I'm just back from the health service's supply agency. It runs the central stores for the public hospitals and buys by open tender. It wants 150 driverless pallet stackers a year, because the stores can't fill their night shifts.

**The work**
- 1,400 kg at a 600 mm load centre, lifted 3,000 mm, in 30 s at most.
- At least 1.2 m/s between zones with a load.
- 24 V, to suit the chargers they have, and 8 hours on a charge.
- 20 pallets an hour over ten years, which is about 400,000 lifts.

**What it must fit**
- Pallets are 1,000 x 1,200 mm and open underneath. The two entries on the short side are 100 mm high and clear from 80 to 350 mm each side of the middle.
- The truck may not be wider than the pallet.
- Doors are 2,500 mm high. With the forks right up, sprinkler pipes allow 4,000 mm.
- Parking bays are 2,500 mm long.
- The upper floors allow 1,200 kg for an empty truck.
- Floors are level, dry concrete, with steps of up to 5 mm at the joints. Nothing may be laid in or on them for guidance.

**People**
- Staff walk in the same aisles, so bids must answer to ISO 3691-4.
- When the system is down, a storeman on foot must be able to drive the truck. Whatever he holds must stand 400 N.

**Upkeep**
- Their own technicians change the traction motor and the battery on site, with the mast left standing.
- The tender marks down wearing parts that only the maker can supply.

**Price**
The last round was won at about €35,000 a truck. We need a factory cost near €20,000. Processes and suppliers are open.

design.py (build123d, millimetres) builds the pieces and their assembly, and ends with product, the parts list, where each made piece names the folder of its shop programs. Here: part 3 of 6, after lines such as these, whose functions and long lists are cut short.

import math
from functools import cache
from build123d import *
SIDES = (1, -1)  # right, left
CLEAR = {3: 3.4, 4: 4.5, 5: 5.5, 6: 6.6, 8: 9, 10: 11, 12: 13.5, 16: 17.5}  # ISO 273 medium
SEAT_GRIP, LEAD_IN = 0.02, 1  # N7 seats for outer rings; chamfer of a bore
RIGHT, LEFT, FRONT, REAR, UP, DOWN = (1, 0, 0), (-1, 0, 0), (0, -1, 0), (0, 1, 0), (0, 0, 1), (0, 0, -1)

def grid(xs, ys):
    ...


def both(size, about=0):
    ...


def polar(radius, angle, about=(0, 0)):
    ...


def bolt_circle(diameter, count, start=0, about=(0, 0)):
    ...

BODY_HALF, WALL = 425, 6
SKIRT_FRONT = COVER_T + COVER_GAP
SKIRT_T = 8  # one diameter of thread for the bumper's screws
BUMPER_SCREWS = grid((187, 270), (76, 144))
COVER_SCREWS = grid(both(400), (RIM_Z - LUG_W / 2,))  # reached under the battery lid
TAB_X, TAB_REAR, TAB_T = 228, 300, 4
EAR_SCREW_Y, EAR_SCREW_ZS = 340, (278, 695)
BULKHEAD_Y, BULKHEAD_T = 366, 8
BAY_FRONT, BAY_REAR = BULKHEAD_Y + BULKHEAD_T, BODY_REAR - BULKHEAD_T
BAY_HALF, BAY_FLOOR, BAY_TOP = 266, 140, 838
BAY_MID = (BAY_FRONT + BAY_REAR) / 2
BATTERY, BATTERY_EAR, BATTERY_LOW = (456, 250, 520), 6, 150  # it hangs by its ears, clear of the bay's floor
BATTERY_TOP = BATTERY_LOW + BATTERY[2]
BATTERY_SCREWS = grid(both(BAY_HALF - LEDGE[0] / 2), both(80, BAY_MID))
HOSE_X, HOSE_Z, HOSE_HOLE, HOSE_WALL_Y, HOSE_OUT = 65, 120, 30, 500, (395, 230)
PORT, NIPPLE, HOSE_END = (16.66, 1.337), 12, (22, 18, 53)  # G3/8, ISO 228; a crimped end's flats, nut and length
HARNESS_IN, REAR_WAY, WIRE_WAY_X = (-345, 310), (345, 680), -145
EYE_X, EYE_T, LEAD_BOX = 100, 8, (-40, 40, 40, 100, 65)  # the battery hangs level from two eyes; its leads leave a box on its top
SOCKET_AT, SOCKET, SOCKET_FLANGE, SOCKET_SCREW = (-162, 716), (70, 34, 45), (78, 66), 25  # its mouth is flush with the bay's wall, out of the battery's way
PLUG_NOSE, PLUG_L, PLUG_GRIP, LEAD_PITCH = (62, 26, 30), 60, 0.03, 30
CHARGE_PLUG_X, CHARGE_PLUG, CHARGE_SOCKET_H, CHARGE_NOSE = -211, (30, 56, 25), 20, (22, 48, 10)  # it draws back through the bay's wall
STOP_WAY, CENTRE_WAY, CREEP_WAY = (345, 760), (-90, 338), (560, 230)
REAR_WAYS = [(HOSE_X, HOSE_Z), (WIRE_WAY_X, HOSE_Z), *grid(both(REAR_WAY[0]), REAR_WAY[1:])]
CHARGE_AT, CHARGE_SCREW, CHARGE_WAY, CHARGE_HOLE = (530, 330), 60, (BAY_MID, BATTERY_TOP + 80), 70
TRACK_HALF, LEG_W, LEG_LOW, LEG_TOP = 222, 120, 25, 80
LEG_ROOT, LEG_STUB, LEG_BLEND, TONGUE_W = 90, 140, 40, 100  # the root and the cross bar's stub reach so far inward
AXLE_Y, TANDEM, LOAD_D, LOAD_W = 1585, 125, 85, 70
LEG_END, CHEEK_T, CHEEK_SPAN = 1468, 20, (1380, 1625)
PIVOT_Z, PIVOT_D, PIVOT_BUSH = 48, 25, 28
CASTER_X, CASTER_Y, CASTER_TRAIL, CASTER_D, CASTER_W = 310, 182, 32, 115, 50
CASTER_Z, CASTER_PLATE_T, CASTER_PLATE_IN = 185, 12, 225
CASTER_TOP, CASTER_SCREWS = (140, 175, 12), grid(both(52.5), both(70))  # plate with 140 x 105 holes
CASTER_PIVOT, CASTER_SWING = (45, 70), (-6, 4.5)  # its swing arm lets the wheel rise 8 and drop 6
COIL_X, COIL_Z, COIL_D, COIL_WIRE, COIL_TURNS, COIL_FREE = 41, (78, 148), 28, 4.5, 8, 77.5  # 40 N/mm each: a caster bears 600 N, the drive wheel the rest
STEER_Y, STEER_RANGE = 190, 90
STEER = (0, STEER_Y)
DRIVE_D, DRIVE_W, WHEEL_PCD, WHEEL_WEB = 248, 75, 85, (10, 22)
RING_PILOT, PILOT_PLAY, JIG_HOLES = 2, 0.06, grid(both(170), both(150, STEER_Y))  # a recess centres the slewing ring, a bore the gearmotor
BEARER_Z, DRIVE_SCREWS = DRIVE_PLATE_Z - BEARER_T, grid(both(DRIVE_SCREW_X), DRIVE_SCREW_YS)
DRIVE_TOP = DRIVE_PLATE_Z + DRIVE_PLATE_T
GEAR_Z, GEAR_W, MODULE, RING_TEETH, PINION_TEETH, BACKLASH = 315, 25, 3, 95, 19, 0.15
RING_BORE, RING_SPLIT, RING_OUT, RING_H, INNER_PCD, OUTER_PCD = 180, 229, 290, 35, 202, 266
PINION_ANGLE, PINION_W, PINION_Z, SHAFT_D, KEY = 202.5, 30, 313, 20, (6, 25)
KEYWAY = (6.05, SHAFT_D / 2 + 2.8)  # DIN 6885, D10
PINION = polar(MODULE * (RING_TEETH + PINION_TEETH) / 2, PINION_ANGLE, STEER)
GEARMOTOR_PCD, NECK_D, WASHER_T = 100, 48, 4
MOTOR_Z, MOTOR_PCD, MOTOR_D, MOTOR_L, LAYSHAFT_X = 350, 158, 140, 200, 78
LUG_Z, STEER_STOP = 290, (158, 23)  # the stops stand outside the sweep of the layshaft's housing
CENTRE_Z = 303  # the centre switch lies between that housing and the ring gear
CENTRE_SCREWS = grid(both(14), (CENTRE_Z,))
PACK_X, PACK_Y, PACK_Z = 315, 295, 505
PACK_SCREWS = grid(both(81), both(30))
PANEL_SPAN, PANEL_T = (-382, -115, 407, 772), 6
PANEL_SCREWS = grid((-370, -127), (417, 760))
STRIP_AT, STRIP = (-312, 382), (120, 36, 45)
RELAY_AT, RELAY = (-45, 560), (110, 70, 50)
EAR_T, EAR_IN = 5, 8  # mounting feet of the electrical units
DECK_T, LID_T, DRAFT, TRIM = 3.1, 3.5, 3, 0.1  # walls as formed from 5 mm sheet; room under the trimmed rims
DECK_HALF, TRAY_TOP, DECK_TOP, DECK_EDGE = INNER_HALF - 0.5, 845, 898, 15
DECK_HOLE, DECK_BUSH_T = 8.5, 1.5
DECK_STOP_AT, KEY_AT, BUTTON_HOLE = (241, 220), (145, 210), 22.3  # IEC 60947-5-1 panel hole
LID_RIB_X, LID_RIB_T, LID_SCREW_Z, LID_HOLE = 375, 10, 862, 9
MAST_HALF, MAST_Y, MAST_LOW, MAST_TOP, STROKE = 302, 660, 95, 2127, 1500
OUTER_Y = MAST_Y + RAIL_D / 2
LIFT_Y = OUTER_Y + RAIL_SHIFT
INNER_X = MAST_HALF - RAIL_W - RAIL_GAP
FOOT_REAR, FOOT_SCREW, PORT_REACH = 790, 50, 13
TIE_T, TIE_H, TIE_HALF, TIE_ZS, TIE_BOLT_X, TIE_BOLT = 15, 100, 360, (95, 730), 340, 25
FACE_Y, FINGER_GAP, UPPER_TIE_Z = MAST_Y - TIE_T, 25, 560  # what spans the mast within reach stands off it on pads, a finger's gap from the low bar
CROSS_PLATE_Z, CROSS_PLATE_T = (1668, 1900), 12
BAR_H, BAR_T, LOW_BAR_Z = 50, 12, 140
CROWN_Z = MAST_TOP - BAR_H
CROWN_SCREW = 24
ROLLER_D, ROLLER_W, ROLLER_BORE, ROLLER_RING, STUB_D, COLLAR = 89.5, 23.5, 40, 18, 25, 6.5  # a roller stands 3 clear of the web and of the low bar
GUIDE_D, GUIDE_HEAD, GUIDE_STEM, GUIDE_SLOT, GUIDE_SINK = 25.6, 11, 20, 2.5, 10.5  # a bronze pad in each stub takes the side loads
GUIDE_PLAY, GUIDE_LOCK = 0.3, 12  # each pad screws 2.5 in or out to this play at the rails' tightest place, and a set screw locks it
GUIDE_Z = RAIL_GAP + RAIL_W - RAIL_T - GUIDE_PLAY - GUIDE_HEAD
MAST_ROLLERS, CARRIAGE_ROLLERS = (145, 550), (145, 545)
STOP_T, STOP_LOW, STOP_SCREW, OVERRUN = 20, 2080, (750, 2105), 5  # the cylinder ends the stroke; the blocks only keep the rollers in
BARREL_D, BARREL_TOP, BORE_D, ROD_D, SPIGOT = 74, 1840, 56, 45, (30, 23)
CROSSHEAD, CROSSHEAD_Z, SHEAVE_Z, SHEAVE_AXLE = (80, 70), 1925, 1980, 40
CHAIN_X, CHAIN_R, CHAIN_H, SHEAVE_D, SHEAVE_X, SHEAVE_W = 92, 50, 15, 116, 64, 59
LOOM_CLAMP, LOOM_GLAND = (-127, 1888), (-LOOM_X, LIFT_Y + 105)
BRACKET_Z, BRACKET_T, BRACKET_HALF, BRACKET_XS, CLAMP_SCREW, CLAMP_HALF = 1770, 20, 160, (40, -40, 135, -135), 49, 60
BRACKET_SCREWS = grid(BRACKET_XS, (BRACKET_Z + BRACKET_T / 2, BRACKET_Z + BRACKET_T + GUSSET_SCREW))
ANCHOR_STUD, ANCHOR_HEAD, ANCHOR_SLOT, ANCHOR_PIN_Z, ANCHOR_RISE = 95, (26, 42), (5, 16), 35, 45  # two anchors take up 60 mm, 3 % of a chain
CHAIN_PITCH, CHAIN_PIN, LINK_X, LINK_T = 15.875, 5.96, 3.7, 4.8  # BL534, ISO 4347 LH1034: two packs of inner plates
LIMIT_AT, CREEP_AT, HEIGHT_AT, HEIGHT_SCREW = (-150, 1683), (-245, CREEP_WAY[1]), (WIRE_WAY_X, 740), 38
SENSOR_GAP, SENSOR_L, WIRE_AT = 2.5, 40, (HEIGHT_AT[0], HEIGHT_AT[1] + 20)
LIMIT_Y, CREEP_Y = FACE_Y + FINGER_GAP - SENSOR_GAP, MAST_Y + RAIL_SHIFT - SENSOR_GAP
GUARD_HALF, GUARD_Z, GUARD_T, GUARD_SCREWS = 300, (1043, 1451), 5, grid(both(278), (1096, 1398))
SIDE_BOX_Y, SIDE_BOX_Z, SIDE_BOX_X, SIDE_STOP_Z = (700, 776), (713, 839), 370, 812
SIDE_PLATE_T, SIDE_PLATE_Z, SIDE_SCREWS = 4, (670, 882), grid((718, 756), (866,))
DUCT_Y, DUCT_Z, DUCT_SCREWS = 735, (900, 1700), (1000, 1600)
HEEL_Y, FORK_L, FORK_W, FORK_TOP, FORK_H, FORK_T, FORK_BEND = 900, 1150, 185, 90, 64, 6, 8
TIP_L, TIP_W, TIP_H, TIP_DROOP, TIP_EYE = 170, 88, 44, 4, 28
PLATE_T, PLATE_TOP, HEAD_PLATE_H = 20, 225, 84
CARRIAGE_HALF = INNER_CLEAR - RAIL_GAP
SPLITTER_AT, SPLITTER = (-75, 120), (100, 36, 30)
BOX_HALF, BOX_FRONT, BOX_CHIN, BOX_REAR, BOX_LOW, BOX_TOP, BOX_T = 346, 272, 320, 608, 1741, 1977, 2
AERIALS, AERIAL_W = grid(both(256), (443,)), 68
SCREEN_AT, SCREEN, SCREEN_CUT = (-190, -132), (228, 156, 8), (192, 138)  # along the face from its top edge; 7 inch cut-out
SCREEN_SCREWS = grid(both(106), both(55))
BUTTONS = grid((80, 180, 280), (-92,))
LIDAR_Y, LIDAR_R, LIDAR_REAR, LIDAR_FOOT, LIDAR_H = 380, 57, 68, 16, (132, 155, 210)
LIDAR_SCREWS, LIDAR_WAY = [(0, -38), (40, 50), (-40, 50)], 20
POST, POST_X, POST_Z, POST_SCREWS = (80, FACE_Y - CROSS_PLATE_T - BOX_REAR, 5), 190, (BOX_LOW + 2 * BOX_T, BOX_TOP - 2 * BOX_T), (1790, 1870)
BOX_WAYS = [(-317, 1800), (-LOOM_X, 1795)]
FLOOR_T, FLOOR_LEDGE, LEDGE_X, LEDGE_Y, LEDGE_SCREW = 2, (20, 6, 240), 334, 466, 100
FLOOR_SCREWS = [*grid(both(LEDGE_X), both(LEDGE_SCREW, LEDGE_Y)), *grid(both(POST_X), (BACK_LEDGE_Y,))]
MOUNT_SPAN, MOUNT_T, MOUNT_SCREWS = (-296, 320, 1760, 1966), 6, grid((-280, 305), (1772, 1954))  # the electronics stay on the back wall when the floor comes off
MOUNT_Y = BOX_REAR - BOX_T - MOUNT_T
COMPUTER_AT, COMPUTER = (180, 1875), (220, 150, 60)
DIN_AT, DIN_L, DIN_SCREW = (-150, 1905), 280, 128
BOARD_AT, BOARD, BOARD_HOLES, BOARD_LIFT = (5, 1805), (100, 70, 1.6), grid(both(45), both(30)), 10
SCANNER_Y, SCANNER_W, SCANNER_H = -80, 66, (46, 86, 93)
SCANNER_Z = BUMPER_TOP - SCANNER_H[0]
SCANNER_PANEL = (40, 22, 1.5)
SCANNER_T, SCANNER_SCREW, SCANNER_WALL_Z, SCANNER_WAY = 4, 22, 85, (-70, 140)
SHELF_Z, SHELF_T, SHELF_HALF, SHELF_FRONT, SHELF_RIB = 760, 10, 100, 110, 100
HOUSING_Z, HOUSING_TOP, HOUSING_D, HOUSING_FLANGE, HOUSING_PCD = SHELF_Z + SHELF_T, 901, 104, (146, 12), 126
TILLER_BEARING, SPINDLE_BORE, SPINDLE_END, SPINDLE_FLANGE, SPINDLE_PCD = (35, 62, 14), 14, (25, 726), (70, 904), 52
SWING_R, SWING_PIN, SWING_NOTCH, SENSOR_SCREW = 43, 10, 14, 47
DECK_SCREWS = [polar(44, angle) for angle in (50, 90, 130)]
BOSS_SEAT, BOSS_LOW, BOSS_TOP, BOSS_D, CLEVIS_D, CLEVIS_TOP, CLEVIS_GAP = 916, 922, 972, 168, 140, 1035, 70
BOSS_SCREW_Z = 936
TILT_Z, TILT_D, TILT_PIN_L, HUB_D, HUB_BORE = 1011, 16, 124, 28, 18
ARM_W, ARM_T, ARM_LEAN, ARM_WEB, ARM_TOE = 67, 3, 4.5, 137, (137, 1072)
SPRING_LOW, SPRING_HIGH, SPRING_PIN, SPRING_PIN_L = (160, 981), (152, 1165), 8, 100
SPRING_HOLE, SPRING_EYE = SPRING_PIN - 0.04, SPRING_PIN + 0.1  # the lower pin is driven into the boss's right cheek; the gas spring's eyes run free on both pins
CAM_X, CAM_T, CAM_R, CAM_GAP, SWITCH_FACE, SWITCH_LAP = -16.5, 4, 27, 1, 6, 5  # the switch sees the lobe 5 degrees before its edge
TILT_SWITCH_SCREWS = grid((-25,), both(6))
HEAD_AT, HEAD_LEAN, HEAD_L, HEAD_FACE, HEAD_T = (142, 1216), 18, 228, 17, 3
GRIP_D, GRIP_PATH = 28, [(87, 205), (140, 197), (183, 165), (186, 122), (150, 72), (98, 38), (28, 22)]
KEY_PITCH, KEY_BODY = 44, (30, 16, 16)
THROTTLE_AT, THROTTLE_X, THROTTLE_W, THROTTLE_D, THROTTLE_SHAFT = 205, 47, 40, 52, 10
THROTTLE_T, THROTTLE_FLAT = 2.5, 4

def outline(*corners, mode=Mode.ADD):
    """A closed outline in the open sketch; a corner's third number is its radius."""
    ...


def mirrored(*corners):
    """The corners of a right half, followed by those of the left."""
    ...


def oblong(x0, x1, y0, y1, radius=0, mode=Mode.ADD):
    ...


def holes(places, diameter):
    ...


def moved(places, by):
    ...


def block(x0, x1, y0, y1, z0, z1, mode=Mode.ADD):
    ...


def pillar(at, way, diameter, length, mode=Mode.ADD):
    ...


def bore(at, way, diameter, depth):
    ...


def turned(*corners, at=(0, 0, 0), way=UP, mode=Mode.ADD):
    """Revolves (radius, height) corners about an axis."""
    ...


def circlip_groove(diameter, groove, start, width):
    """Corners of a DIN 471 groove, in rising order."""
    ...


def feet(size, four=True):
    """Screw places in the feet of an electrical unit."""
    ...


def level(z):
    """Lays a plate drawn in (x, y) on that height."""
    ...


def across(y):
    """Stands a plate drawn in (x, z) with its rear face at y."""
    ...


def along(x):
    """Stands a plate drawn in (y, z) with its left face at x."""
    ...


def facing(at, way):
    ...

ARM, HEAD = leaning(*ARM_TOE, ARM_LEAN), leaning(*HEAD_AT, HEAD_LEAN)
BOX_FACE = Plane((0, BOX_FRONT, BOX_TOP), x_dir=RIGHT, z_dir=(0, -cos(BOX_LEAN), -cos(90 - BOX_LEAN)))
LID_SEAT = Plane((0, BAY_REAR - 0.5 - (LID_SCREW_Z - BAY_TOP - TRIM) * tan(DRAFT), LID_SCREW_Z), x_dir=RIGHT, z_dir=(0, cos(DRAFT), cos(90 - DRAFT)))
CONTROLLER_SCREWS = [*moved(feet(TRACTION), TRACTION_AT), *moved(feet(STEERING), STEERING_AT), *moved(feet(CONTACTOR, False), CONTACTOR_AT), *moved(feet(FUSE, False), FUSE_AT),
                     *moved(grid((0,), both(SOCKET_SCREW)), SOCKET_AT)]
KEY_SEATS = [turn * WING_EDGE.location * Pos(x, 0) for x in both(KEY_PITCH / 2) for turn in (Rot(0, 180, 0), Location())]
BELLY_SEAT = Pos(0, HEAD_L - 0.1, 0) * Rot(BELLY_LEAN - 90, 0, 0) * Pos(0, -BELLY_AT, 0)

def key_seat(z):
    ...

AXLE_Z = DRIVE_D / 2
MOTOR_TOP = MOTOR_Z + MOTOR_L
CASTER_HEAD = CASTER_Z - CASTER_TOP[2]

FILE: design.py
CASTER_AXLE = (-CASTER_TRAIL, CASTER_D / 2)
CASTER_TAIL = (8, 45, 10)  # half its width; height and size of the bars that stop it


def make_caster_top():
    with BuildPart() as top:
        with BuildSketch(Plane.XY.offset(CASTER_Z)):
            RectangleRounded(*CASTER_TOP[:2], 10)
            holes(CASTER_SCREWS, CLEAR[10])
        extrude(amount=-CASTER_TOP[2])
        turned((0, 0), (18, 0), (18, 7), (24, 7), (24, 12), (0, 12), at=(0, 0, CASTER_HEAD), way=DOWN)
    return top.part


def make_caster_fork():
    """Its crown seats the springs; two bars stop the arm's tail."""
    (y, z), crown, inner, (tail, rise, bar) = CASTER_PIVOT, COIL_Z[1], CASTER_W / 2 + 9, CASTER_TAIL
    with BuildPart() as fork:
        with BuildSketch(Plane.YZ):
            outline((5, crown), (y - 24, z + 30), (y - 14, z - 13, 10), (y + 14, z - 13, 10), (y + 27, z + 30), (y + 27, crown))
        extrude(amount=inner + 6, both=True)
        block(-inner, inner, 0, 2 * y, 0, crown, Mode.SUBTRACT)
        with BuildSketch(Plane.XY.offset(crown)):
            outline(*mirrored((COIL_X + 16, -CASTER_TRAIL - 18, 12), (COIL_X + 16, -CASTER_TRAIL + 18), (inner + 6, 5), (inner + 6, y + 27)))
        extrude(amount=8)
        pillar((0, 0, crown), UP, 84, CASTER_HEAD - crown - 0.2)
        turned((0, 0), (18.1, 0), (18.1, 6.9), (24.1, 6.9), (24.1, 12.1), (0, 12.1), at=(0, 0, CASTER_HEAD), way=DOWN, mode=Mode.SUBTRACT)
        pillar((-inner, y, z), RIGHT, 16, 2 * inner)
        for swing, side in zip(CASTER_SWING, (0, 180)):
            pillar((-inner, *polar(tail + bar / 2, side + swing, polar(rise, 90 + swing, CASTER_PIVOT))), RIGHT, bar, 2 * inner)
        for x in both(COIL_X):
            pillar((x, -CASTER_TRAIL, crown), DOWN, COIL_D - 2 * COIL_WIRE - 2, 8)
    return fork.part


def make_caster_arm():
    """Swings on the fork's pin, with a spring on each side of the wheel."""
    (y, z), inner, (tail, rise, _) = CASTER_PIVOT, CASTER_W / 2 + 1, CASTER_TAIL
    with BuildPart() as arm:
        with BuildSketch(Plane.YZ):
            outline((-CASTER_TRAIL - 17, COIL_Z[0]), (-CASTER_TRAIL - 17, CASTER_AXLE[1] - 17, 15), (y + 15, z - 16, 14), (y + 15, z + 12), (y + tail, z + 22), (y + tail, z + rise + 8), (y - tail, z + rise + 8), (y - tail, z + 16, 8), (0, COIL_Z[0]))
        extrude(amount=inner + 7.5, both=True)
        with BuildSketch(Plane.XY.offset(COIL_Z[0])):
            oblong(-COIL_X - 15, COIL_X + 15, *both(15, -CASTER_TRAIL), 6)
        extrude(amount=-8)
        block(-inner, inner, -2 * y, 2 * y, 0, CASTER_Z, Mode.SUBTRACT)
        pillar((-inner - 10, *CASTER_AXLE), RIGHT, 20, 2 * inner + 20)
        pillar((-inner, y, z), RIGHT, 26, 2 * inner)
        bore((-CASTER_W, y, z), RIGHT, 16.1, 2 * CASTER_W)
        for x in both(COIL_X):
            pillar((x, -CASTER_TRAIL, COIL_Z[0]), UP, COIL_D - 2 * COIL_WIRE - 2, 8)
    return arm.part


def make_caster_spring():
    """As fitted, with its ends ground flat."""
    length, radius = COIL_Z[1] - COIL_Z[0], (COIL_D - COIL_WIRE) / 2
    with BuildPart() as spring:
        with BuildLine():
            coil = Helix(length / COIL_TURNS, length, radius)
        with BuildSketch(Plane(coil @ 0, z_dir=coil % 0)):
            Circle(COIL_WIRE / 2)
        sweep(is_frenet=True)
        block(-COIL_D, COIL_D, -COIL_D, COIL_D, 0, length, Mode.INTERSECT)
    return spring.part


def make_caster_wheel():
    half = CASTER_W / 2
    with BuildPart() as wheel:
        turned((10.05, -half - 0.8), (18, -half - 0.8), (20, 5 - half), (40, 5 - half), (43, -half), (CASTER_D / 2, -half, 6), (CASTER_D / 2, half, 6), (43, half), (40, half - 5), (20, half - 5), (18, half + 0.8), (10.05, half + 0.8))
    return wheel.part


def make_drive_wheel():
    half = DRIVE_W / 2
    with BuildPart() as wheel:
        turned((25, WHEEL_WEB[0]), (88, WHEEL_WEB[0], 8), (92, -half), (AXLE_Z, -half, 7), (AXLE_Z, half, 7), (92, half), (88, WHEEL_WEB[1]), (25, WHEEL_WEB[1]))
        for x, y in bolt_circle(WHEEL_PCD, 5):
            bore((x, y, 0), UP, CLEAR[10], half)
    return wheel.part


def make_gear_case():
    """On the steering axis, heights from the floor. The front lug meets the stops; the rear one is the centre flag."""
    with BuildPart() as case:
        pillar((0, 0, LUG_Z), UP, RING_SPLIT + 1, GEAR_Z - LUG_Z)
        turned((0, GEAR_Z), (RING_BORE / 2 - 0.04, GEAR_Z), (RING_BORE / 2 - 0.04, MOTOR_Z - 1), (RING_BORE / 2 - 1, MOTOR_Z), (0, MOTOR_Z))
        block(-15, 15, -170, -100, LUG_Z, LUG_Z + 13)
        block(-10, 10, 100, 146, LUG_Z, LUG_Z + 18)
        with BuildSketch(Plane.XY.offset(DRIVE_D + 6)):
            Circle(60)
            with Locations((LAYSHAFT_X, 0)):
                Circle(76)
        extrude(amount=LUG_Z - DRIVE_D - 6)
        with BuildSketch(Plane.YZ.offset(42)):
            with Locations((0, AXLE_Z)):
                Circle(95)
            outline(*mirrored((80, AXLE_Z + 30), (52, DRIVE_D + 7)))
        extrude(amount=76)
        bore((0, 0, 262), UP, 40, MOTOR_Z - 262)
        bore((0, 0, 295.9), UP, 52.1, 6.2)
        bore((0, 0, MOTOR_Z), DOWN, 110, 5)
        bore((LAYSHAFT_X, 0, 262), UP, 136, 22)
        bore((LAYSHAFT_X, 0, 168), UP, 30.1, 120)
        bore((50, 0, AXLE_Z), RIGHT, 174, 48)
        bore((42, 0, AXLE_Z), RIGHT, 40.1, 70)
        for x, y in bolt_circle(INNER_PCD, 8, 22.5):
            bore((x, y, GEAR_Z), DOWN, 10, 23)
        for x, y in bolt_circle(MOTOR_PCD, 4, 45):
            bore((x, y, MOTOR_Z), DOWN, 8, 20)
    return case.part


def make_input_pinion():
    with BuildPart() as pinion:
        turned((0, 262.2), (12, 262.2), (12, 290), (19.95, 290), (19.95, 296), (26, 296), (26, 302), (19.95, 302), (19.95, 340), (SHAFT_D / 2, 340), (SHAFT_D / 2, 303), (0, 303))
        block(0, KEYWAY[1], *both(KEY[0] / 2), 305, 340, Mode.SUBTRACT)
    return pinion.part


def make_layshaft():
    with BuildPart() as shaft:
        turned((0, 184), (12, 184), (16.5, 208), (15, 208), (15, 262.2), (65.5, 262.2), (65.5, 283.8), (15, 283.8), (15, 287.8), (0, 287.8))
    return shaft.part


def make_wheel_shaft():
    with BuildPart() as shaft:
        turned((0, WHEEL_WEB[0]), (24, WHEEL_WEB[0]), (24.97, WHEEL_WEB[0] + 1), (24.97, WHEEL_WEB[1]), (55, WHEEL_WEB[1]), (55, 41), (20, 41), (20, 50.2), (83, 50.2), (83, 61), (60, 65.2), (20, 65.2), (20, 111.8), (0, 111.8))
        for x, y in bolt_circle(WHEEL_PCD, 5):
            bore((x, y, WHEEL_WEB[1]), UP, 10, 19)
    return shaft.part


def make_traction_stator():
    body = MOTOR_D / 2
    with BuildPart() as stator:
        turned((10.05, MOTOR_Z - 4), (54.97, MOTOR_Z - 4), (54.97, MOTOR_Z), (88, MOTOR_Z), (88, MOTOR_Z + 12), (body, MOTOR_Z + 12), (body, MOTOR_TOP, 5), (10.05, MOTOR_TOP),
               (10.05, MOTOR_TOP - 25), (42.4, MOTOR_TOP - 25), (42.4, MOTOR_Z + 30), (10.05, MOTOR_Z + 30))
        block(-24, 24, body - 8, 84, MOTOR_TOP - 75, MOTOR_TOP - 15)
        for x, y in bolt_circle(MOTOR_PCD, 4, 45):
            bore((x, y, MOTOR_Z), UP, CLEAR[8], 12)
    return stator.part


def make_traction_rotor():
    shaft = SHAFT_D / 2
    with BuildPart() as rotor:
        turned((0, 305), (shaft - 1, 305), (shaft, 306), (shaft, MOTOR_Z + 30.2), (16, MOTOR_Z + 30.2), (16, MOTOR_Z + 50), (42, MOTOR_Z + 50), (42, MOTOR_TOP - 45), (16, MOTOR_TOP - 45), (16, MOTOR_TOP - 25.2), (shaft, MOTOR_TOP - 25.2),
               (shaft, MOTOR_TOP + 5), (50, MOTOR_TOP + 5), (50, MOTOR_TOP + 13), (shaft, MOTOR_TOP + 13), (shaft, MOTOR_TOP + 60), (0, MOTOR_TOP + 60))
        key_seat(322)
    return rotor.part


def make_brake():
    with BuildPart() as brake:
        turned((11, 0), (65, 0), (65, 45, 3), (11, 45), (11, 13.3), (52, 13.3), (52, 4.7), (11, 4.7))
    return brake.part


def make_motor_encoder():
    with BuildPart() as encoder:
        turned((10.1, 0), (29, 0), (29, 24, 3), (0, 24), (0, 16), (10.1, 16))
    return encoder.part


def make_slewing_inner():
    edge = RING_SPLIT / 2 - 0.05
    with BuildPart() as ring:
        turned((RING_BORE / 2, 0), (edge, 0), (edge, 14), (edge + 5, 20), (edge, 26), (edge, RING_H), (RING_BORE / 2, RING_H))
        for x, y in bolt_circle(INNER_PCD, 8, 22.5):
            bore((x, y, 0), UP, CLEAR[10], RING_H)
    return ring.part


def make_slewing_outer():
    edge, rim = RING_SPLIT / 2 + 0.05, (RING_OUT - PILOT_PLAY) / 2
    with BuildPart() as ring:
        turned((edge, 5), (rim, 5), (rim, RING_H + 4.5), (rim - 0.5, RING_H + 5), (edge, RING_H + 5), (edge, 26), (edge + 5, 20), (edge, 14))
        for x, y in bolt_circle(OUTER_PCD, 8):
            bore((x, y, RING_H + 5), DOWN, 10, 25)
    return ring.part


NECK_L = DRIVE_TOP - PINION_Z - PINION_W - 4


def make_steering_motor():
    neck = (NECK_D - PILOT_PLAY) / 2
    with BuildPart() as motor:
        with BuildSketch():
            RectangleRounded(90, 90, 10)
            holes(bolt_circle(GEARMOTOR_PCD, 4, 45), CLEAR[6])
        extrude(amount=10)
        pillar((0, 0, 0), UP, 80, 110)
        with BuildSketch(Plane.XY.offset(110)):
            RectangleRounded(62, 62, 8)
        extrude(amount=110)
        pillar((0, 0, 220), UP, 58, 28)
        turned((0, 0), (neck, 0), (neck, NECK_L - LEAD_IN), (neck - LEAD_IN, NECK_L), (0, NECK_L), way=DOWN)
        turned((0, -NECK_L), (13.05, -NECK_L), (13.05, 10), (25, 10), (25, 20.2), (0, 20.2), mode=Mode.SUBTRACT)
    return motor.part


def make_steering_shaft():
    end, shoulder = PINION_Z + 1 - DRIVE_TOP, PINION_Z + PINION_W - DRIVE_TOP
    with BuildPart() as shaft:
        turned((3, end), (SHAFT_D / 2 - 0.6, end), (SHAFT_D / 2 - 0.01, end + 0.6), (SHAFT_D / 2 - 0.01, shoulder), (13, shoulder), (13, 10.1), (24.5, 10.1), (24.5, 20.1), (0, 20.1), (0, end + 18), (3, end + 18))
        key_seat(end + PINION_W / 2)
    return shaft.part


def make_cylinder_barrel():
    length, port = BARREL_TOP - MAST_LOW, HOSE_Z - MAST_LOW
    with BuildPart() as barrel:
        with BuildSketch():
            RectangleRounded(76, 2 * FOOT_SCREW + 26, 8)
            holes(grid((0,), both(FOOT_SCREW)), CLEAR[10])
        extrude(amount=12)
        pillar((0, 0, 0), UP, BARREL_D, length)
        pillar((0, 0, port), RIGHT, 22, HOSE_X)  # port with burst valve
        block(*both(PORT_REACH, HOSE_X), *both(PORT_REACH), *both(12, port))  # elbow, open to a spanner from above
        pillar((HOSE_X, -PORT_REACH, port), FRONT, PORT[0], NIPPLE)
        turned((0, 35), (BORE_D / 2, 35), (BORE_D / 2, STROKE + 86), (ROD_D / 2 + 0.05, STROKE + 86), (ROD_D / 2 + 0.05, length), (0, length), mode=Mode.SUBTRACT)
    return barrel.part


def make_cylinder_rod():
    shoulder, spigot = CROSSHEAD_Z - MAST_LOW, SPIGOT[0] / 2 - 0.05
    with BuildPart() as rod:
        turned((0, 38), (BORE_D / 2 - 0.05, 38), (BORE_D / 2 - 0.05, 86), (ROD_D / 2, 86), (ROD_D / 2, shoulder), (spigot, shoulder), (spigot, shoulder + SPIGOT[1] - 1), (spigot - 1, shoulder + SPIGOT[1]), (0, shoulder + SPIGOT[1]))
    return rod.part


def make_roller_core():
    with BuildPart() as core:
        turned((ROLLER_BORE / 2, 0), (27, 0), (27, 5), (31, 9), (27, 13), (27, ROLLER_RING), (ROLLER_BORE / 2, ROLLER_RING))
    return core.part


def make_roller():
    with BuildPart() as roller:
        turned((27.1, 0.3), (ROLLER_D / 2, 0.3, 1), (ROLLER_D / 2, ROLLER_W, 1.5), (27.1, ROLLER_W), (27.1, 13), (31.1, 9), (27.1, 5))
    return roller.part


def make_chain_end():
    """The two packs of inner plates that enter the anchor, and the next link."""
    with BuildPart() as link:
        for pitches, half in ((0.5, LINK_X + LINK_T / 2), (1.5, LINK_X + LINK_T)):
            with BuildSketch(Plane.YZ):
                with Locations((0, pitches * CHAIN_PITCH)):
                    SlotOverall(CHAIN_H + CHAIN_PITCH, CHAIN_H - pitches / 5, rotation=90)
            extrude(amount=half, both=True)
        block(*both(LINK_X - LINK_T / 2), -CHAIN_H, CHAIN_H, -CHAIN_H, CHAIN_PITCH - CHAIN_H / 2, Mode.SUBTRACT)
        bore((-CHAIN_H, 0, 0), RIGHT, 6, 2 * CHAIN_H)
    return link.part


def clevis_pin(diameter, width, groove, head):
    """A plain pin with a head, and a groove for a DIN 6799 clip."""
    grip, shank = width / 2 + 0.1, diameter / 2
    with BuildPart() as pin:
        turned((0, -grip - 2.5), (shank - 0.4, -grip - 2.5), (shank, -grip - 2.1), *circlip_groove(diameter, groove, -grip - 0.75, 0.75), (shank, grip), (head / 2, grip), (head / 2, grip + 2), (0, grip + 2))
    return pin.part


def make_chain_pin():
    return clevis_pin(CHAIN_PIN, ANCHOR_HEAD[0], 5, 10)


def make_wire_stud():
    with BuildPart() as stud:
        with BuildSketch():
            RegularPolygon(4, 6, major_radius=False)
        extrude(amount=12)
        pillar((0, 0, 0), DOWN, 5, 8)
    return stud.part


PACK_PORT = (HOSE_OUT[0] - PACK_X, -100, -20)


def make_power_pack():
    """Valve block on its flange, pump motor and contactor above, tank below; origin on the bulkhead."""
    middle = PACK_Y - BULKHEAD_Y
    with BuildPart() as pack:
        with BuildSketch(Plane.XZ):
            RectangleRounded(186, 90, 6)
            holes(PACK_SCREWS, CLEAR[8])
        extrude(amount=10)
        block(-65, 65, -135, 0, -35, 35)
        with BuildSketch(Plane.XY.offset(-35)):
            oblong(-65, 65, -208, -8, 12)
        extrude(amount=-235)  # 6 L for a cylinder that takes 3.7
        pillar((35, -162, -35), UP, 36, 20)  # filler with breather
        turned((0, -35), (50, -35), (50, 45), (62, 45), (62, 225, 12), (0, 225), at=(0, middle, 0))
        block(-25, 25, middle - 100, middle - 55, 130, 195)
        pillar((-35, -135, 0), FRONT, 36, 55)
        block(65, PACK_PORT[0] + 11, *both(11, PACK_PORT[1]), PACK_PORT[2], 11)  # elbow
        pillar(PACK_PORT, DOWN, PORT[0], NIPPLE)
    return pack.part


GAS_L = math.dist(SPRING_LOW, SPRING_HIGH)


def make_gas_tube():
    with BuildPart() as tube:
        pillar((-5, 0, 0), RIGHT, 15, 10)
        turned((0, 6), (4, 6), (4, 10), (9, 14), (9, 112), (4.05, 112), (4.05, 104), (7, 104), (7, 18), (0, 18))
        pillar((-CLEVIS_GAP / 2 + 0.5, 0, 0), RIGHT, 11, CLEVIS_GAP - 1)
        bore((-CLEVIS_GAP, 0, 0), RIGHT, SPRING_EYE, 2 * CLEVIS_GAP)
    return tube.part


def make_gas_rod():
    width = ARM_W - 2 * ARM_T - 1
    with BuildPart() as rod:
        turned((0, 88), (6.95, 88), (6.95, 96), (4, 96), (4, GAS_L - 5), (0, GAS_L - 5))
        pillar((-5, 0, GAS_L), RIGHT, 15, 10)
        pillar((-width / 2, 0, GAS_L), RIGHT, 11, width)
        bore((-width, 0, GAS_L), RIGHT, SPRING_EYE, 2 * width)
    return rod.part


def make_upper_spring_pin():
    return clevis_pin(SPRING_PIN - 0.05, ARM_W, 6, 12)


def make_boot():
    low, seat = HOUSING_TOP + DECK_T - 1.1 - BOSS_SEAT, 0.98 * CLEVIS_D / 2
    with BuildPart() as boot:
        turned((seat, 0), (CLEVIS_D / 2 + 3, -2), (CLEVIS_D / 2 + 5, low), (CLEVIS_D / 2 + 9, low), (CLEVIS_D / 2 + 7, -4), (CLEVIS_D / 2 + 10, 1), (CLEVIS_D / 2 + 10, 6), (seat, 6))
    return boot.part


# ---------------------------------------------------------------- bought electrical units


def make_unit(size, screw, four=True):
    """A cased unit on a foot plate."""
    with BuildPart() as unit:
        with BuildSketch():
            RectangleRounded(*size[:2], 4)
            holes(feet(size, four), CLEAR[screw])
        extrude(amount=EAR_T)
        with BuildSketch():
            RectangleRounded(size[0] - 4 * EAR_IN, size[1] - 4, 5)
        extrude(amount=size[2] - 12)
        block(2 * EAR_IN + 5 - size[0] / 2, size[0] / 2 - 2 * EAR_IN - 5, size[1] / 2 - 28, size[1] / 2 - 6, 0, size[2])  # terminals and keyed plug
    return unit.part

def make_battery():
    width, depth, height = BATTERY
    with BuildPart() as battery:
        with BuildSketch():
            RectangleRounded(width, depth, 6)
        extrude(amount=height)
        with BuildSketch(Plane.XY.offset(height)):
            RectangleRounded(2 * BAY_HALF - 3, depth - 40, 6)
            with Locations(*grid(both(BAY_HALF), (0,))):
                RectangleRounded(2 * BAY_HALF - width - 10, CHARGE_HOLE + 30, 6, mode=Mode.SUBTRACT)
            holes(moved(BATTERY_SCREWS, (0, -BAY_MID)), CLEAR[8])
        extrude(amount=BATTERY_EAR)
        block(*LEAD_BOX[:4], height, height + LEAD_BOX[4])
        block(*both(CHARGE_PLUG[0] / 2, CHARGE_PLUG_X), *both(CHARGE_PLUG[1] / 2), height, height + CHARGE_SOCKET_H)  # socket for charging and CAN
        with BuildSketch(Plane((CHARGE_PLUG_X, 0, height + CHARGE_SOCKET_H))):
            keyed_nose(CHARGE_NOSE)
        extrude(amount=-CHARGE_NOSE[2] - 0.5, mode=Mode.SUBTRACT)
        for x in both(EYE_X):
            with BuildSketch(Plane.YZ.offset(x)):
                outline(*mirrored((30, height), (30, height + 55, 25)))
                holes([(0, height + 30)], 28)
            extrude(amount=EYE_T / 2, both=True)
    return battery.part


def keyed_nose(size, grip=0):
    """A plug's section in the open sketch; one cut corner lets it in one way only."""
    x, y = (size[0] + grip) / 2, (size[1] + grip) / 2
    outline((-x, -y, 3), (x, -y, 3), (x, y - 7), (x - 7, y), (-x, y, 3))


def make_plug(body, nose):
    """Stands on its socket's mouth, in which its sprung contacts hold it."""
    with BuildPart() as plug:
        with BuildSketch():
            RectangleRounded(*body[:2], 4)
        extrude(amount=body[2])
        with BuildSketch():
            keyed_nose(nose, PLUG_GRIP)
        extrude(amount=-nose[2])
        chamfer(plug.faces().sort_by(Axis.Z)[0].edges(), LEAD_IN)
    return plug.part


def make_battery_socket():
    """Its mouth is at z = 0; its flange lies on the front of the controller plate."""
    seat = BULKHEAD_T + PANEL_T
    with BuildPart() as socket:
        with BuildSketch():
            RectangleRounded(*SOCKET[:2], 4)
        extrude(amount=-seat - SOCKET[2])
        with BuildSketch(Plane.XY.offset(-seat)):
            RectangleRounded(*SOCKET_FLANGE, 5)
            holes(grid((0,), both(SOCKET_SCREW)), CLEAR[5])
        extrude(amount=-EAR_T)
        with BuildSketch():
            keyed_nose(PLUG_NOSE)
        extrude(amount=-PLUG_NOSE[2] - 0.5, mode=Mode.SUBTRACT)
    return socket.part


def make_horn():
    with BuildPart() as horn:
        turned((0, -10), (3, -10), (3, 0), (15, 0), (20, 8), (42, 14), (42, 26), (20, 36), (0, 36))
    return horn.part


def make_charging_plate():
    with BuildPart() as plate:
        with BuildSketch():
            RectangleRounded(2 * CHARGE_SCREW + 24, 80, 6)
            holes(grid(both(CHARGE_SCREW), (0,)), CLEAR[6])
        extrude(amount=10)
        for y, half in ((23, 11), (0, 5), (-23, 11)):  # plus, pilot, minus
            block(-45, 45, y - half, y + half, 10, 13)
        pillar((0, 0, 0), DOWN, 40, 14)
    return plate.part


def make_centre_switch():
    with BuildPart() as switch:
        with BuildSketch():
            RectangleRounded(42, 18, 2)
            holes(moved(CENTRE_SCREWS, (0, -CENTRE_Z)), CLEAR[4])
        extrude(amount=14)
        block(-9, 9, -9, 9, 0, 28)
    return switch.part


def make_tilt_switch():
    with BuildPart() as switch:
        with BuildSketch():
            oblong(-29, CAM_X + 4.5, -10, 10, 1)
            holes(TILT_SWITCH_SCREWS, CLEAR[3])
        extrude(amount=4)
        block(*both(4.5, CAM_X), *both(SWITCH_FACE / 2), 0, TILT_Z - BOSS_TOP - CAM_R - CAM_GAP)
    return switch.part


def make_barrel_sensor():
    with BuildPart() as sensor:
        pillar((0, 0, 0), DOWN, 12, SENSOR_L)
    return sensor.part


def make_height_encoder():
    with BuildPart() as encoder:
        with BuildSketch():
            RectangleRounded(56, 2 * HEIGHT_SCREW + 16, 4)
            holes(grid((0,), both(HEIGHT_SCREW)), CLEAR[5])
        extrude(amount=EAR_T)
        block(-28, 28, -30, 30, 0, 62)
        pillar((0, 20, 62), UP, 12, 10)
    return encoder.part


def make_duct():
    length = DUCT_Z[1] - DUCT_Z[0]
    with BuildPart() as duct:
        with BuildSketch():
            oblong(-16, 16, 0, 32, 2)
            oblong(-14, 14, 2, 30, mode=Mode.SUBTRACT)
        extrude(amount=length)
        for z in DUCT_SCREWS:
            bore((0, 0, z - DUCT_Z[0]), REAR, CLEAR[5], 2)
            bore((0, 30, z - DUCT_Z[0]), REAR, 12, 2)
    return duct.part


def panel_barrel():
    pillar((0, 0, 0), DOWN, 22, 16)
    pillar((0, 0, 0), DOWN, 19, 42)


def make_button():
    with BuildPart() as button:
        turned((0, 0), (21, 0), (21, 9), (18.5, 11), (18.5, 22, 4), (0, 23))
        panel_barrel()
    return button.part


def make_mushroom():
    with BuildPart() as mushroom:
        turned((0, 0), (16, 0), (16, 12), (12, 14), (12, 22), (29, 26, 2), (29, 40, 7), (14, 46, 25), (0, 46))
        panel_barrel()
    return mushroom.part


def make_key_switch():
    with BuildPart() as switch:
        turned((0, 0), (26, 0), (26, 6, 2), (15, 9), (13, 15, 2), (0, 15))
        with BuildSketch(Plane.YZ):
            outline(*mirrored((5, 14), (12, 20, 3), (12, 36, 8)))
        extrude(amount=2.5, both=True)
        panel_barrel()
    return switch.part


SCREEN_GLASS = (166, 108)


def make_screen_case():
    with BuildPart() as case:
        with BuildSketch():
            RectangleRounded(*SCREEN[:2], 4)
        extrude(amount=SCREEN[2])
        chamfer(case.faces().sort_by(Axis.Z)[-1].edges(), 2)
        block(1 - SCREEN_CUT[0] / 2, SCREEN_CUT[0] / 2 - 1, 1 - SCREEN_CUT[1] / 2, SCREEN_CUT[1] / 2 - 1, -32, 0)
        with BuildSketch(Plane.XY.offset(SCREEN[2])):
            Rectangle(SCREEN_GLASS[0] + 2, SCREEN_GLASS[1] + 2)
        extrude(amount=-3, mode=Mode.SUBTRACT)
        for x, y in SCREEN_SCREWS:
            bore((x, y, 0), UP, 4, 6.8)
    return case.part


def make_screen_glass():
    with BuildPart() as glass:
        with BuildSketch(Plane.XY.offset(SCREEN[2] - 3)):
            Rectangle(*SCREEN_GLASS)
        extrude(amount=2)
    return glass.part


def lidar_outline(inset=0):
    oblong(inset - LIDAR_R, LIDAR_R - inset, 0, LIDAR_REAR - inset)
    fillet(vertices().group_by(Axis.Y)[-1], 10)
    Circle(LIDAR_R - inset)


LIDAR_PANEL = (-27, 27, -LIDAR_R - 2, 14 - LIDAR_R, 46, 92)


def make_lidar_body():
    with BuildPart() as body:
        with BuildSketch():
            lidar_outline()
        extrude(amount=LIDAR_H[0])
        fillet(body.faces().sort_by(Axis.Z)[0].edges(), 5)
        block(*LIDAR_PANEL, Mode.SUBTRACT)
        for x, y in LIDAR_SCREWS:
            bore((x, y, 0), UP, 6, 12)
    return body.part


def make_lidar_plug():
    with BuildPart() as plug:
        block(*LIDAR_PANEL)
        fillet(plug.edges().filter_by(Axis.Z).group_by(Axis.Y)[0], 6)
        with BuildSketch(Plane.XZ.offset(-LIDAR_PANEL[2])):  # the display, sunk in its bezel
            oblong(LIDAR_PANEL[0] + 8, LIDAR_PANEL[1] - 8, LIDAR_PANEL[4] + 12, LIDAR_PANEL[5] - 5, 2)
        extrude(amount=-1.5, mode=Mode.SUBTRACT)
    return plug.part


def make_lidar_head():
    with BuildPart() as head:
        with BuildSketch(Plane.XY.offset(LIDAR_H[0])):
            lidar_outline(2)
        extrude(amount=LIDAR_H[1] - LIDAR_H[0])
        chamfer(head.faces().sort_by(Axis.Z)[-1].edges(), 7)
        turned((0, LIDAR_H[1]), (39, LIDAR_H[1]), (39, LIDAR_H[2], 6), (0, LIDAR_H[2]))
    return head.part


def make_scanner_body():
    with BuildPart() as body:
        with BuildSketch():
            RectangleRounded(SCANNER_W, SCANNER_W, 8)
        extrude(amount=SCANNER_H[0])
        chamfer(body.faces().sort_by(Axis.Z)[-1].edges(), 5)
        for way in (FRONT, RIGHT, LEFT):  # sunk panels between the corner posts
            with BuildSketch(Plane(Vector(way) * SCANNER_W / 2 + (0, 0, SCANNER_H[0] / 2), x_dir=Vector(UP).cross(Vector(way)), z_dir=way)):
                RectangleRounded(*SCANNER_PANEL[:2], 2)
            extrude(amount=-SCANNER_PANEL[2], mode=Mode.SUBTRACT)
        for x in both(SCANNER_SCREW):
            bore((x, 0, 0), UP, 4, 9)
    return body.part


def make_scanner_hood():
    low, neck, top = SCANNER_H
    with BuildPart() as hood:
        turned((0, low), (25, low), (20, neck), (39, neck), (39, top - 2), (36, top), (0, top))
    return hood.part


def make_aerial():
    with BuildPart() as aerial:
        with BuildSketch():
            RectangleRounded(AERIAL_W + 24, AERIAL_W + 24, 6)
        extrude(amount=-3)
        with BuildSketch():
            RectangleRounded(AERIAL_W - 1, AERIAL_W - 1, 2)
        extrude(amount=BOX_T - 0.5)
    return aerial.part


def din_section(play=0):
    """EN 60715 top-hat rail, 35 x 7.5, across Y."""
    outline(*mirrored((13.5 + play, -play), (13.5 + play, 6.5 - play), (17.5 + play, 6.5 - play), (17.5 + play, 7.5), (12.5, 7.5), (12.5, 1)))


def make_din_rail():
    with BuildPart() as rail:
        with BuildSketch(Plane.YZ):
            din_section()
        extrude(amount=DIN_L / 2, both=True)
        for x in both(DIN_SCREW):
            bore((x, 0, 0), UP, CLEAR[4], 1)
    return rail.part


def make_din_module(width, height):
    with BuildPart() as module:
        with BuildSketch(Plane.YZ):
            outline(*mirrored((17.5, 7.5), (17.5, 6.5), (15, 6.5), (15, 3), (48, 3), (48, height - 25), (30, height - 25), (30, height, 2)))
        extrude(amount=width / 2, both=True)
    return module.part


def make_tiller_sensor():
    with BuildPart() as sensor:
        with BuildSketch():
            SlotOverall(2 * SENSOR_SCREW + 16, 16)
            holes(grid(both(SENSOR_SCREW), (0,)), CLEAR[4])
        extrude(amount=-4)
        pillar((0, 0, 0), DOWN, 78, 22)
        turned((0, 0), (18.1, 0), (18.1, -7.9), (25, -7.9), (25, -12.1), (18.1, -12.1), (18.1, -22), (0, -22), mode=Mode.SUBTRACT)
    return sensor.part


def make_sensor_hub():
    low, inside = SPINDLE_END[1] - SHELF_Z, SPINDLE_END[0] / 2
    with BuildPart() as hub:
        turned((inside, low), (18, low), (18, -12), (24, -12), (24, -8), (18, -8), (18, -2), (inside, -2))
        bore((0, 0, low + 6), FRONT, 4, 18)
    return hub.part


def make_accelerator_shaft():
    reach = GRIP_PATH[0][0] + 13
    with BuildPart() as shaft:
        pillar((-reach, THROTTLE_AT, 0), RIGHT, THROTTLE_SHAFT, 2 * reach)
        for side in SIDES:
            block(side * (THROTTLE_X + 12), side * reach, 0, HEAD_L, THROTTLE_FLAT, THROTTLE_SHAFT, Mode.SUBTRACT)
    return shaft.part


def make_rocker_key():
    with BuildPart() as key:
        block(-KEY_BODY[0] / 2, KEY_BODY[0] / 2, -KEY_BODY[1] / 2, KEY_BODY[1] / 2, -KEY_BODY[2], 0)
        block(-17, 17, -KEY_BODY[1] / 2, KEY_BODY[1] / 2, -HEAD_T - 2.5, -HEAD_T - 0.45)
        with BuildSketch(Plane.XZ):
            outline((-19, 0), (19, 0), (19, 9, 2), (0, 6, 20), (-19, 9, 2))
        extrude(amount=10, both=True)
    return key.part


# ---------------------------------------------------------------- places

ON_STEER = Pos(*STEER, 0)
TO_RIGHT = Rot(0, 90, 0)  # lays a piece's z along +x
LEGS = both(TRACK_HALF)
LOAD_AXLES = [(x, y, LOAD_D / 2) for x, y in grid(LEGS, both(TANDEM / 2, AXLE_Y))]
CASTERS = [Pos(x, CASTER_Y, 0) for x in both(CASTER_X)]
MAST_STUBS = [((side * INNER_X, OUTER_Y, z), (side, 0, 0)) for side in SIDES for z in MAST_ROLLERS]
CARRIAGE_STUBS = [((side * CARRIAGE_HALF, LIFT_Y, z), (side, 0, 0)) for side in SIDES for z in CARRIAGE_ROLLERS]
STUBS = [facing(*stub) for stub in MAST_STUBS + CARRIAGE_STUBS]
SHEAVES = [facing((side * SHEAVE_X, LIFT_Y, SHEAVE_Z), (side, 0, 0)) for side in SIDES]
ANCHOR_SEATS = [(x, LIFT_Y - CHAIN_R, BRACKET_Z + BRACKET_T) for x in both(CHAIN_X)] + [(x, LIFT_Y + CHAIN_R, PLATE_TOP) for x in both(CHAIN_X)]
ANCHORS = [Pos(x, y, z + ANCHOR_RISE) for x, y, z in ANCHOR_SEATS]
FORKS = [Pos(x, HEEL_Y, FORK_TOP) * Rot(0, 180, 0) for x in LEGS]
TIPS = [fork * Pos(0, FORK_L - TIP_L, FORK_T) * Rot(TIP_DROOP, 0, 0) * Pos(0, 0, -FORK_T) for fork in FORKS]
RAIL_TURNS = {1: Rot(0, 0, 90), -1: Rot(0, 0, -90)}
ON_PANEL = across(BULKHEAD_Y - PANEL_T)
ON_SOCKET = across(BAY_FRONT) * Pos(*SOCKET_AT) * Rot(0, 180, 0)
ON_FLOOR, ON_MOUNT = level(BOX_LOW + FLOOR_T), across(MOUNT_Y)
ON_SPLITTER = across(HEEL_Y - PLATE_T) * Pos(*SPLITTER_AT)
ON_FACE, ON_HEAD = BOX_FACE.location, HEAD.location
ON_LIDAR = Pos(0, LIDAR_Y, BOX_TOP + LIDAR_FOOT)
ON_GEARMOTOR = Pos(*PINION, DRIVE_TOP) * Rot(0, 0, PINION_ANGLE)
PINION_TURN = PINION_ANGLE + 180 + 180 / PINION_TEETH + PINION_ANGLE * RING_TEETH / PINION_TEETH  # a gap faces the ring's tooth
ON_PINION = Pos(*PINION, 0) * Rot(0, 0, PINION_TURN)
ON_WHEEL = Pos(*STEER, AXLE_Z) * TO_RIGHT
ON_GAS = Pos(0, *SPRING_LOW) * Rot(math.degrees(math.atan2(SPRING_LOW[0] - SPRING_HIGH[0], SPRING_HIGH[1] - SPRING_LOW[1])), 0, 0)
ON_BELLY = ON_HEAD * BELLY_SEAT
ON_CHARGER = Plane((-BODY_HALF, *CHARGE_AT), x_dir=REAR, z_dir=LEFT).location
SIDE_STOP = facing((SIDE_BOX_X, sum(SIDE_BOX_Y) / 2, SIDE_STOP_Z), RIGHT)
KEYS = [ON_HEAD * seat for seat in KEY_SEATS]
THROTTLES = [ON_HEAD * Plane((-side * THROTTLE_X, THROTTLE_AT, 0), x_dir=(0, side, 0), z_dir=(-side, 0, 0)).location for side in SIDES]
PANEL_DEVICES = [*((ON_FACE * Pos(*at), BOX_T) for at in BUTTONS), (SIDE_STOP, BOX_T), (Pos(*DECK_STOP_AT, TRAY_TOP), DECK_T), (Pos(*KEY_AT, TRAY_TOP), DECK_T)]
DIN_MODULES = {"Terminal block": (-85, 60, 65), "Safety controller": (-27, 45, 115), "Converter": (32, 60, 105), "Radio": (90, 40, 100)}  # place, width, height
BARREL_SENSORS = [facing((x, y, z), REAR) for (x, z), y in ((LIMIT_AT, LIMIT_Y), (CREEP_AT, CREEP_Y))]
HOSE_ENDS = [facing((HOSE_X, LIFT_Y - PORT_REACH - 1, HOSE_Z), FRONT), facing(Vector(PACK_X, BULKHEAD_Y, PACK_Z - 1) + PACK_PORT, DOWN)]
LID_SCREWS = grid(both(LID_RIB_X), (0,))
FLIP = Rot(180, 0, 0)
TILT_RANGE = 77.5
GROMMETS = {  # by hole: the wall, the place on it and the side that the flange is on
    12: [("Stop box-1", (SIDE_BOX_X - (SIDE_BOX_X - MAST_HALF - SIDE_PLATE_T) / 2, sum(SIDE_BOX_Y) / 2, SIDE_BOX_Z[0]), DOWN)],
    20: [("Skirt-1", (SCANNER_WAY[0], SKIRT_FRONT + SKIRT_T, SCANNER_WAY[1]), REAR), ("Drive plate-1", (*CENTRE_WAY, DRIVE_TOP), UP), ("Bay wall-2", (-BAY_HALF - WALL, *CREEP_WAY), LEFT)],
    24: [*(("Box shell-1", (x, BOX_REAR, z), REAR) for x, z in BOX_WAYS), ("Box shell-1", (0, LIDAR_Y + LIDAR_WAY, BOX_TOP), UP)],
    HOSE_HOLE: [*(("Front bulkhead-1", (x, BAY_FRONT, z), REAR) for x, z in (HOSE_OUT, STOP_WAY)), *(("Rear bulkhead-1", (x, BAY_REAR, z), FRONT) for x, z in REAR_WAYS),
                *((f"Bay wall-{k}", (side * (BAY_HALF + WALL), HOSE_WALL_Y, HOSE_Z), (side, 0, 0)) for k, side in enumerate(SIDES, 1))],
    44: [("Front bulkhead-1", (HARNESS_IN[0], BAY_FRONT, HARNESS_IN[1]), REAR)],
    CHARGE_HOLE: [("Bay wall-2", (-BAY_HALF - WALL, *CHARGE_WAY), LEFT)],
}
TIE_BOLTS = grid(both(TIE_BOLT_X), [z for low in TIE_ZS for z in both(TIE_BOLT, low + TIE_H / 2)])


def on(frame, places, z=0, under=False):
    """Screw seats at places on a frame, heads along its z or against it."""
    return [frame * Pos(*place, z) * (FLIP if under else Location()) for place in places]


CAP, DOME, SUNK, GRUB = "ISO4762", "ISO7380", "ISO10642", "ISO4026"
SCREWS = {  # standard, size, length, seats
    "Rocker set screw": (GRUB, 8, 12, on(level(PIVOT_Z + PIVOT_D / 2 - 0.02 + 12), grid([x for leg in LEGS for x in both((TONGUE_W + CHEEK_T) / 2, leg)], (AXLE_Y,)))),
    "Caster screw": (CAP, 10, 35, [seat for caster in CASTERS for seat in on(caster, CASTER_SCREWS, CASTER_HEAD, True)]),
    "Wheel screw": (CAP, 10, 30, on(ON_WHEEL, bolt_circle(WHEEL_PCD, 5), WHEEL_WEB[0], True)),
    "Motor screw": (CAP, 8, 25, on(ON_STEER, bolt_circle(MOTOR_PCD, 4, 45), MOTOR_Z + 12)),
    "Gear screw": (CAP, 10, 80, on(ON_STEER, bolt_circle(INNER_PCD, 8, 22.5), GEAR_Z + GEAR_W + RING_H)),
    "Slewing screw": (CAP, 10, 30, on(ON_STEER, bolt_circle(OUTER_PCD, 8), DRIVE_TOP)),
    "Drive plate screw": (CAP, 12, 35, on(level(DRIVE_TOP), DRIVE_SCREWS)),
    "Gearmotor screw": (CAP, 6, 20, on(ON_GEARMOTOR, bolt_circle(GEARMOTOR_PCD, 4, 45), 10)),
    "Pinion screw": (SUNK, 6, 20, on(level(PINION_Z - WASHER_T), [PINION], 0, True)),
    "Centre switch screw": (CAP, 4, 20, on(across(BULKHEAD_Y), CENTRE_SCREWS, 14)),
    "Pack screw": (CAP, 8, 18, on(across(BULKHEAD_Y), moved(PACK_SCREWS, (PACK_X, PACK_Z)), 10)),
    "Plate screw": (CAP, 6, 14, on(ON_PANEL, PANEL_SCREWS)),
    "Controller screw": (CAP, 5, 10, on(ON_PANEL, CONTROLLER_SCREWS, EAR_T)),
    "Strip screw": (CAP, 5, 12, on(across(BULKHEAD_Y), moved(feet(STRIP, False), STRIP_AT), EAR_T)),
    "Relay screw": (CAP, 5, 12, on(across(BULKHEAD_Y), moved(feet(RELAY, False), RELAY_AT), EAR_T)),
    "Battery screw": (CAP, 8, 20, on(level(BATTERY_TOP + BATTERY_EAR), BATTERY_SCREWS)),
    "Charger screw": (DOME, 6, 16, on(ON_CHARGER, grid(both(CHARGE_SCREW), (0,)), 10)),
    "Cover screw": (CAP, 8, 20, on(across(BAY_FRONT), COVER_SCREWS, 0, True)),
    "Ear screw": (DOME, 5, 16, [facing((side * BODY_HALF, EAR_SCREW_Y, z), (side, 0, 0)) for side in SIDES for z in EAR_SCREW_ZS]),
    "Deck screw": (CAP, 6, 16, on(ON_STEER, DECK_SCREWS, HOUSING_TOP + DECK_T + DECK_BUSH_T)),
    "Lid screw": (DOME, 6, 16, on(LID_SEAT.location, LID_SCREWS, DECK_BUSH_T)),
    "Bumper screw": (DOME, 8, 14, [facing((side * BODY_HALF, y, z), (side, 0, 0)) for side in SIDES for y, z in BUMPER_SCREWS]),
    "Scanner screw": (CAP, 4, 10, on(level(SCANNER_Z - SCANNER_T), grid(both(SCANNER_SCREW), (SCANNER_Y,)), 0, True)),
    "Scanner bracket screw": (CAP, 6, 12, on(across(SKIRT_FRONT), grid(both(SCANNER_SCREW), (SCANNER_WALL_Z,)), SCANNER_T)),
    "Mast bolt": (CAP, 12, 40, on(across(MAST_Y), TIE_BOLTS, 0, True)),
    "Cylinder screw": (CAP, 10, 25, on(level(MAST_LOW + 12), grid((0,), both(FOOT_SCREW, LIFT_Y)))),
    "Encoder screw": (CAP, 5, 16, on(level(MAST_LOW + EAR_T), grid(HEIGHT_AT[:1], both(HEIGHT_SCREW, HEIGHT_AT[1])))),
    "Crown screw": (CAP, 12, 30, on(level(CROWN_Z + BAR_T), grid(both(CROWN_SCREW), (LIFT_Y,)))),
    "Rod set screw": (GRUB, 8, 20, [facing((0, LIFT_Y + SPIGOT[0] / 2 - 0.05 + 20, CROSSHEAD_Z + SPIGOT[1] / 2), REAR)]),
    "Stop screw": (DOME, 10, 30, [facing((side * MAST_HALF, *STOP_SCREW), (side, 0, 0)) for side in SIDES]),
    "Guide lock screw": (GRUB, 12, GUIDE_LOCK, [stub * level(GUIDE_Z - GUIDE_STEM - GUIDE_LOCK) * FLIP for stub in STUBS]),
    "Bracket screw": (CAP, 10, 30, on(across(FACE_Y), BRACKET_SCREWS, CROSS_PLATE_T)),
    "Clamp screw": (CAP, 8, 40, on(across(LIFT_Y + 25), grid(both(CLAMP_SCREW), (BRACKET_Z + BRACKET_T / 2,)), 0, True)),
    "Loom screw": (CAP, 6, 45, on(across(LIFT_Y - CHAIN_R + 7), [LOOM_CLAMP], 0, True)),
    "Splitter screw": (CAP, 5, 16, on(ON_SPLITTER, feet(SPLITTER, False), EAR_T)),
    "Guard screw": (DOME, 6, 16, on(across(FACE_Y), GUARD_SCREWS, GUARD_T + 1.6)),
    "Stop plate screw": (DOME, 8, 16, on(along(MAST_HALF), SIDE_SCREWS, SIDE_PLATE_T)),
    "Duct screw": (DOME, 5, 10, on(along(-MAST_HALF - 2), grid((DUCT_Y,), DUCT_SCREWS), 0, True)),
    "Box screw": (CAP, 8, 25, on(across(FACE_Y), grid(both(POST_X), POST_SCREWS), 0, True)),
    "Screen screw": (CAP, 4, 8, on(ON_FACE, moved(SCREEN_SCREWS, SCREEN_AT), -BOX_T, True)),
    "Lidar screw": (CAP, 6, 30, on(Pos(0, LIDAR_Y, BOX_TOP - BOX_T - TAB_T), LIDAR_SCREWS, 0, True)),
    "Mounting screw": (DOME, 5, 8, on(across(BOX_REAR), MOUNT_SCREWS, 0, True)),
    "Computer screw": (CAP, 4, 10, on(ON_MOUNT, moved(feet(COMPUTER), COMPUTER_AT), EAR_T)),
    "Rail screw": (DOME, 4, 6, on(ON_MOUNT, grid(both(DIN_SCREW, DIN_AT[0]), DIN_AT[1:]), 1)),
    "Board screw": (CAP, 3, 6, on(ON_MOUNT, moved(BOARD_HOLES, BOARD_AT), BOARD_LIFT + BOARD[2])),
    "Floor screw": (DOME, 5, 8, on(level(BOX_LOW), FLOOR_SCREWS, 0, True)),
    "Housing screw": (CAP, 8, 20, on(ON_STEER, bolt_circle(HOUSING_PCD, 4, 45), HOUSING_Z + HOUSING_FLANGE[1])),
    "Sensor screw": (CAP, 4, 10, on(level(SHELF_Z - 4), grid(both(SENSOR_SCREW), (STEER_Y,)), 0, True)),
    "Hub set screw": (GRUB, 4, 6, [facing((0, STEER_Y - SPINDLE_END[0] / 2 + 0.02 - 6, SPINDLE_END[1] + 6), FRONT)]),
    "Boss screw": (CAP, 8, 30, on(ON_STEER, bolt_circle(SPINDLE_PCD, 4, 45), BOSS_SCREW_Z)),
    "Tilt switch screw": (CAP, 3, 10, on(ON_STEER, TILT_SWITCH_SCREWS, BOSS_TOP + 4)),
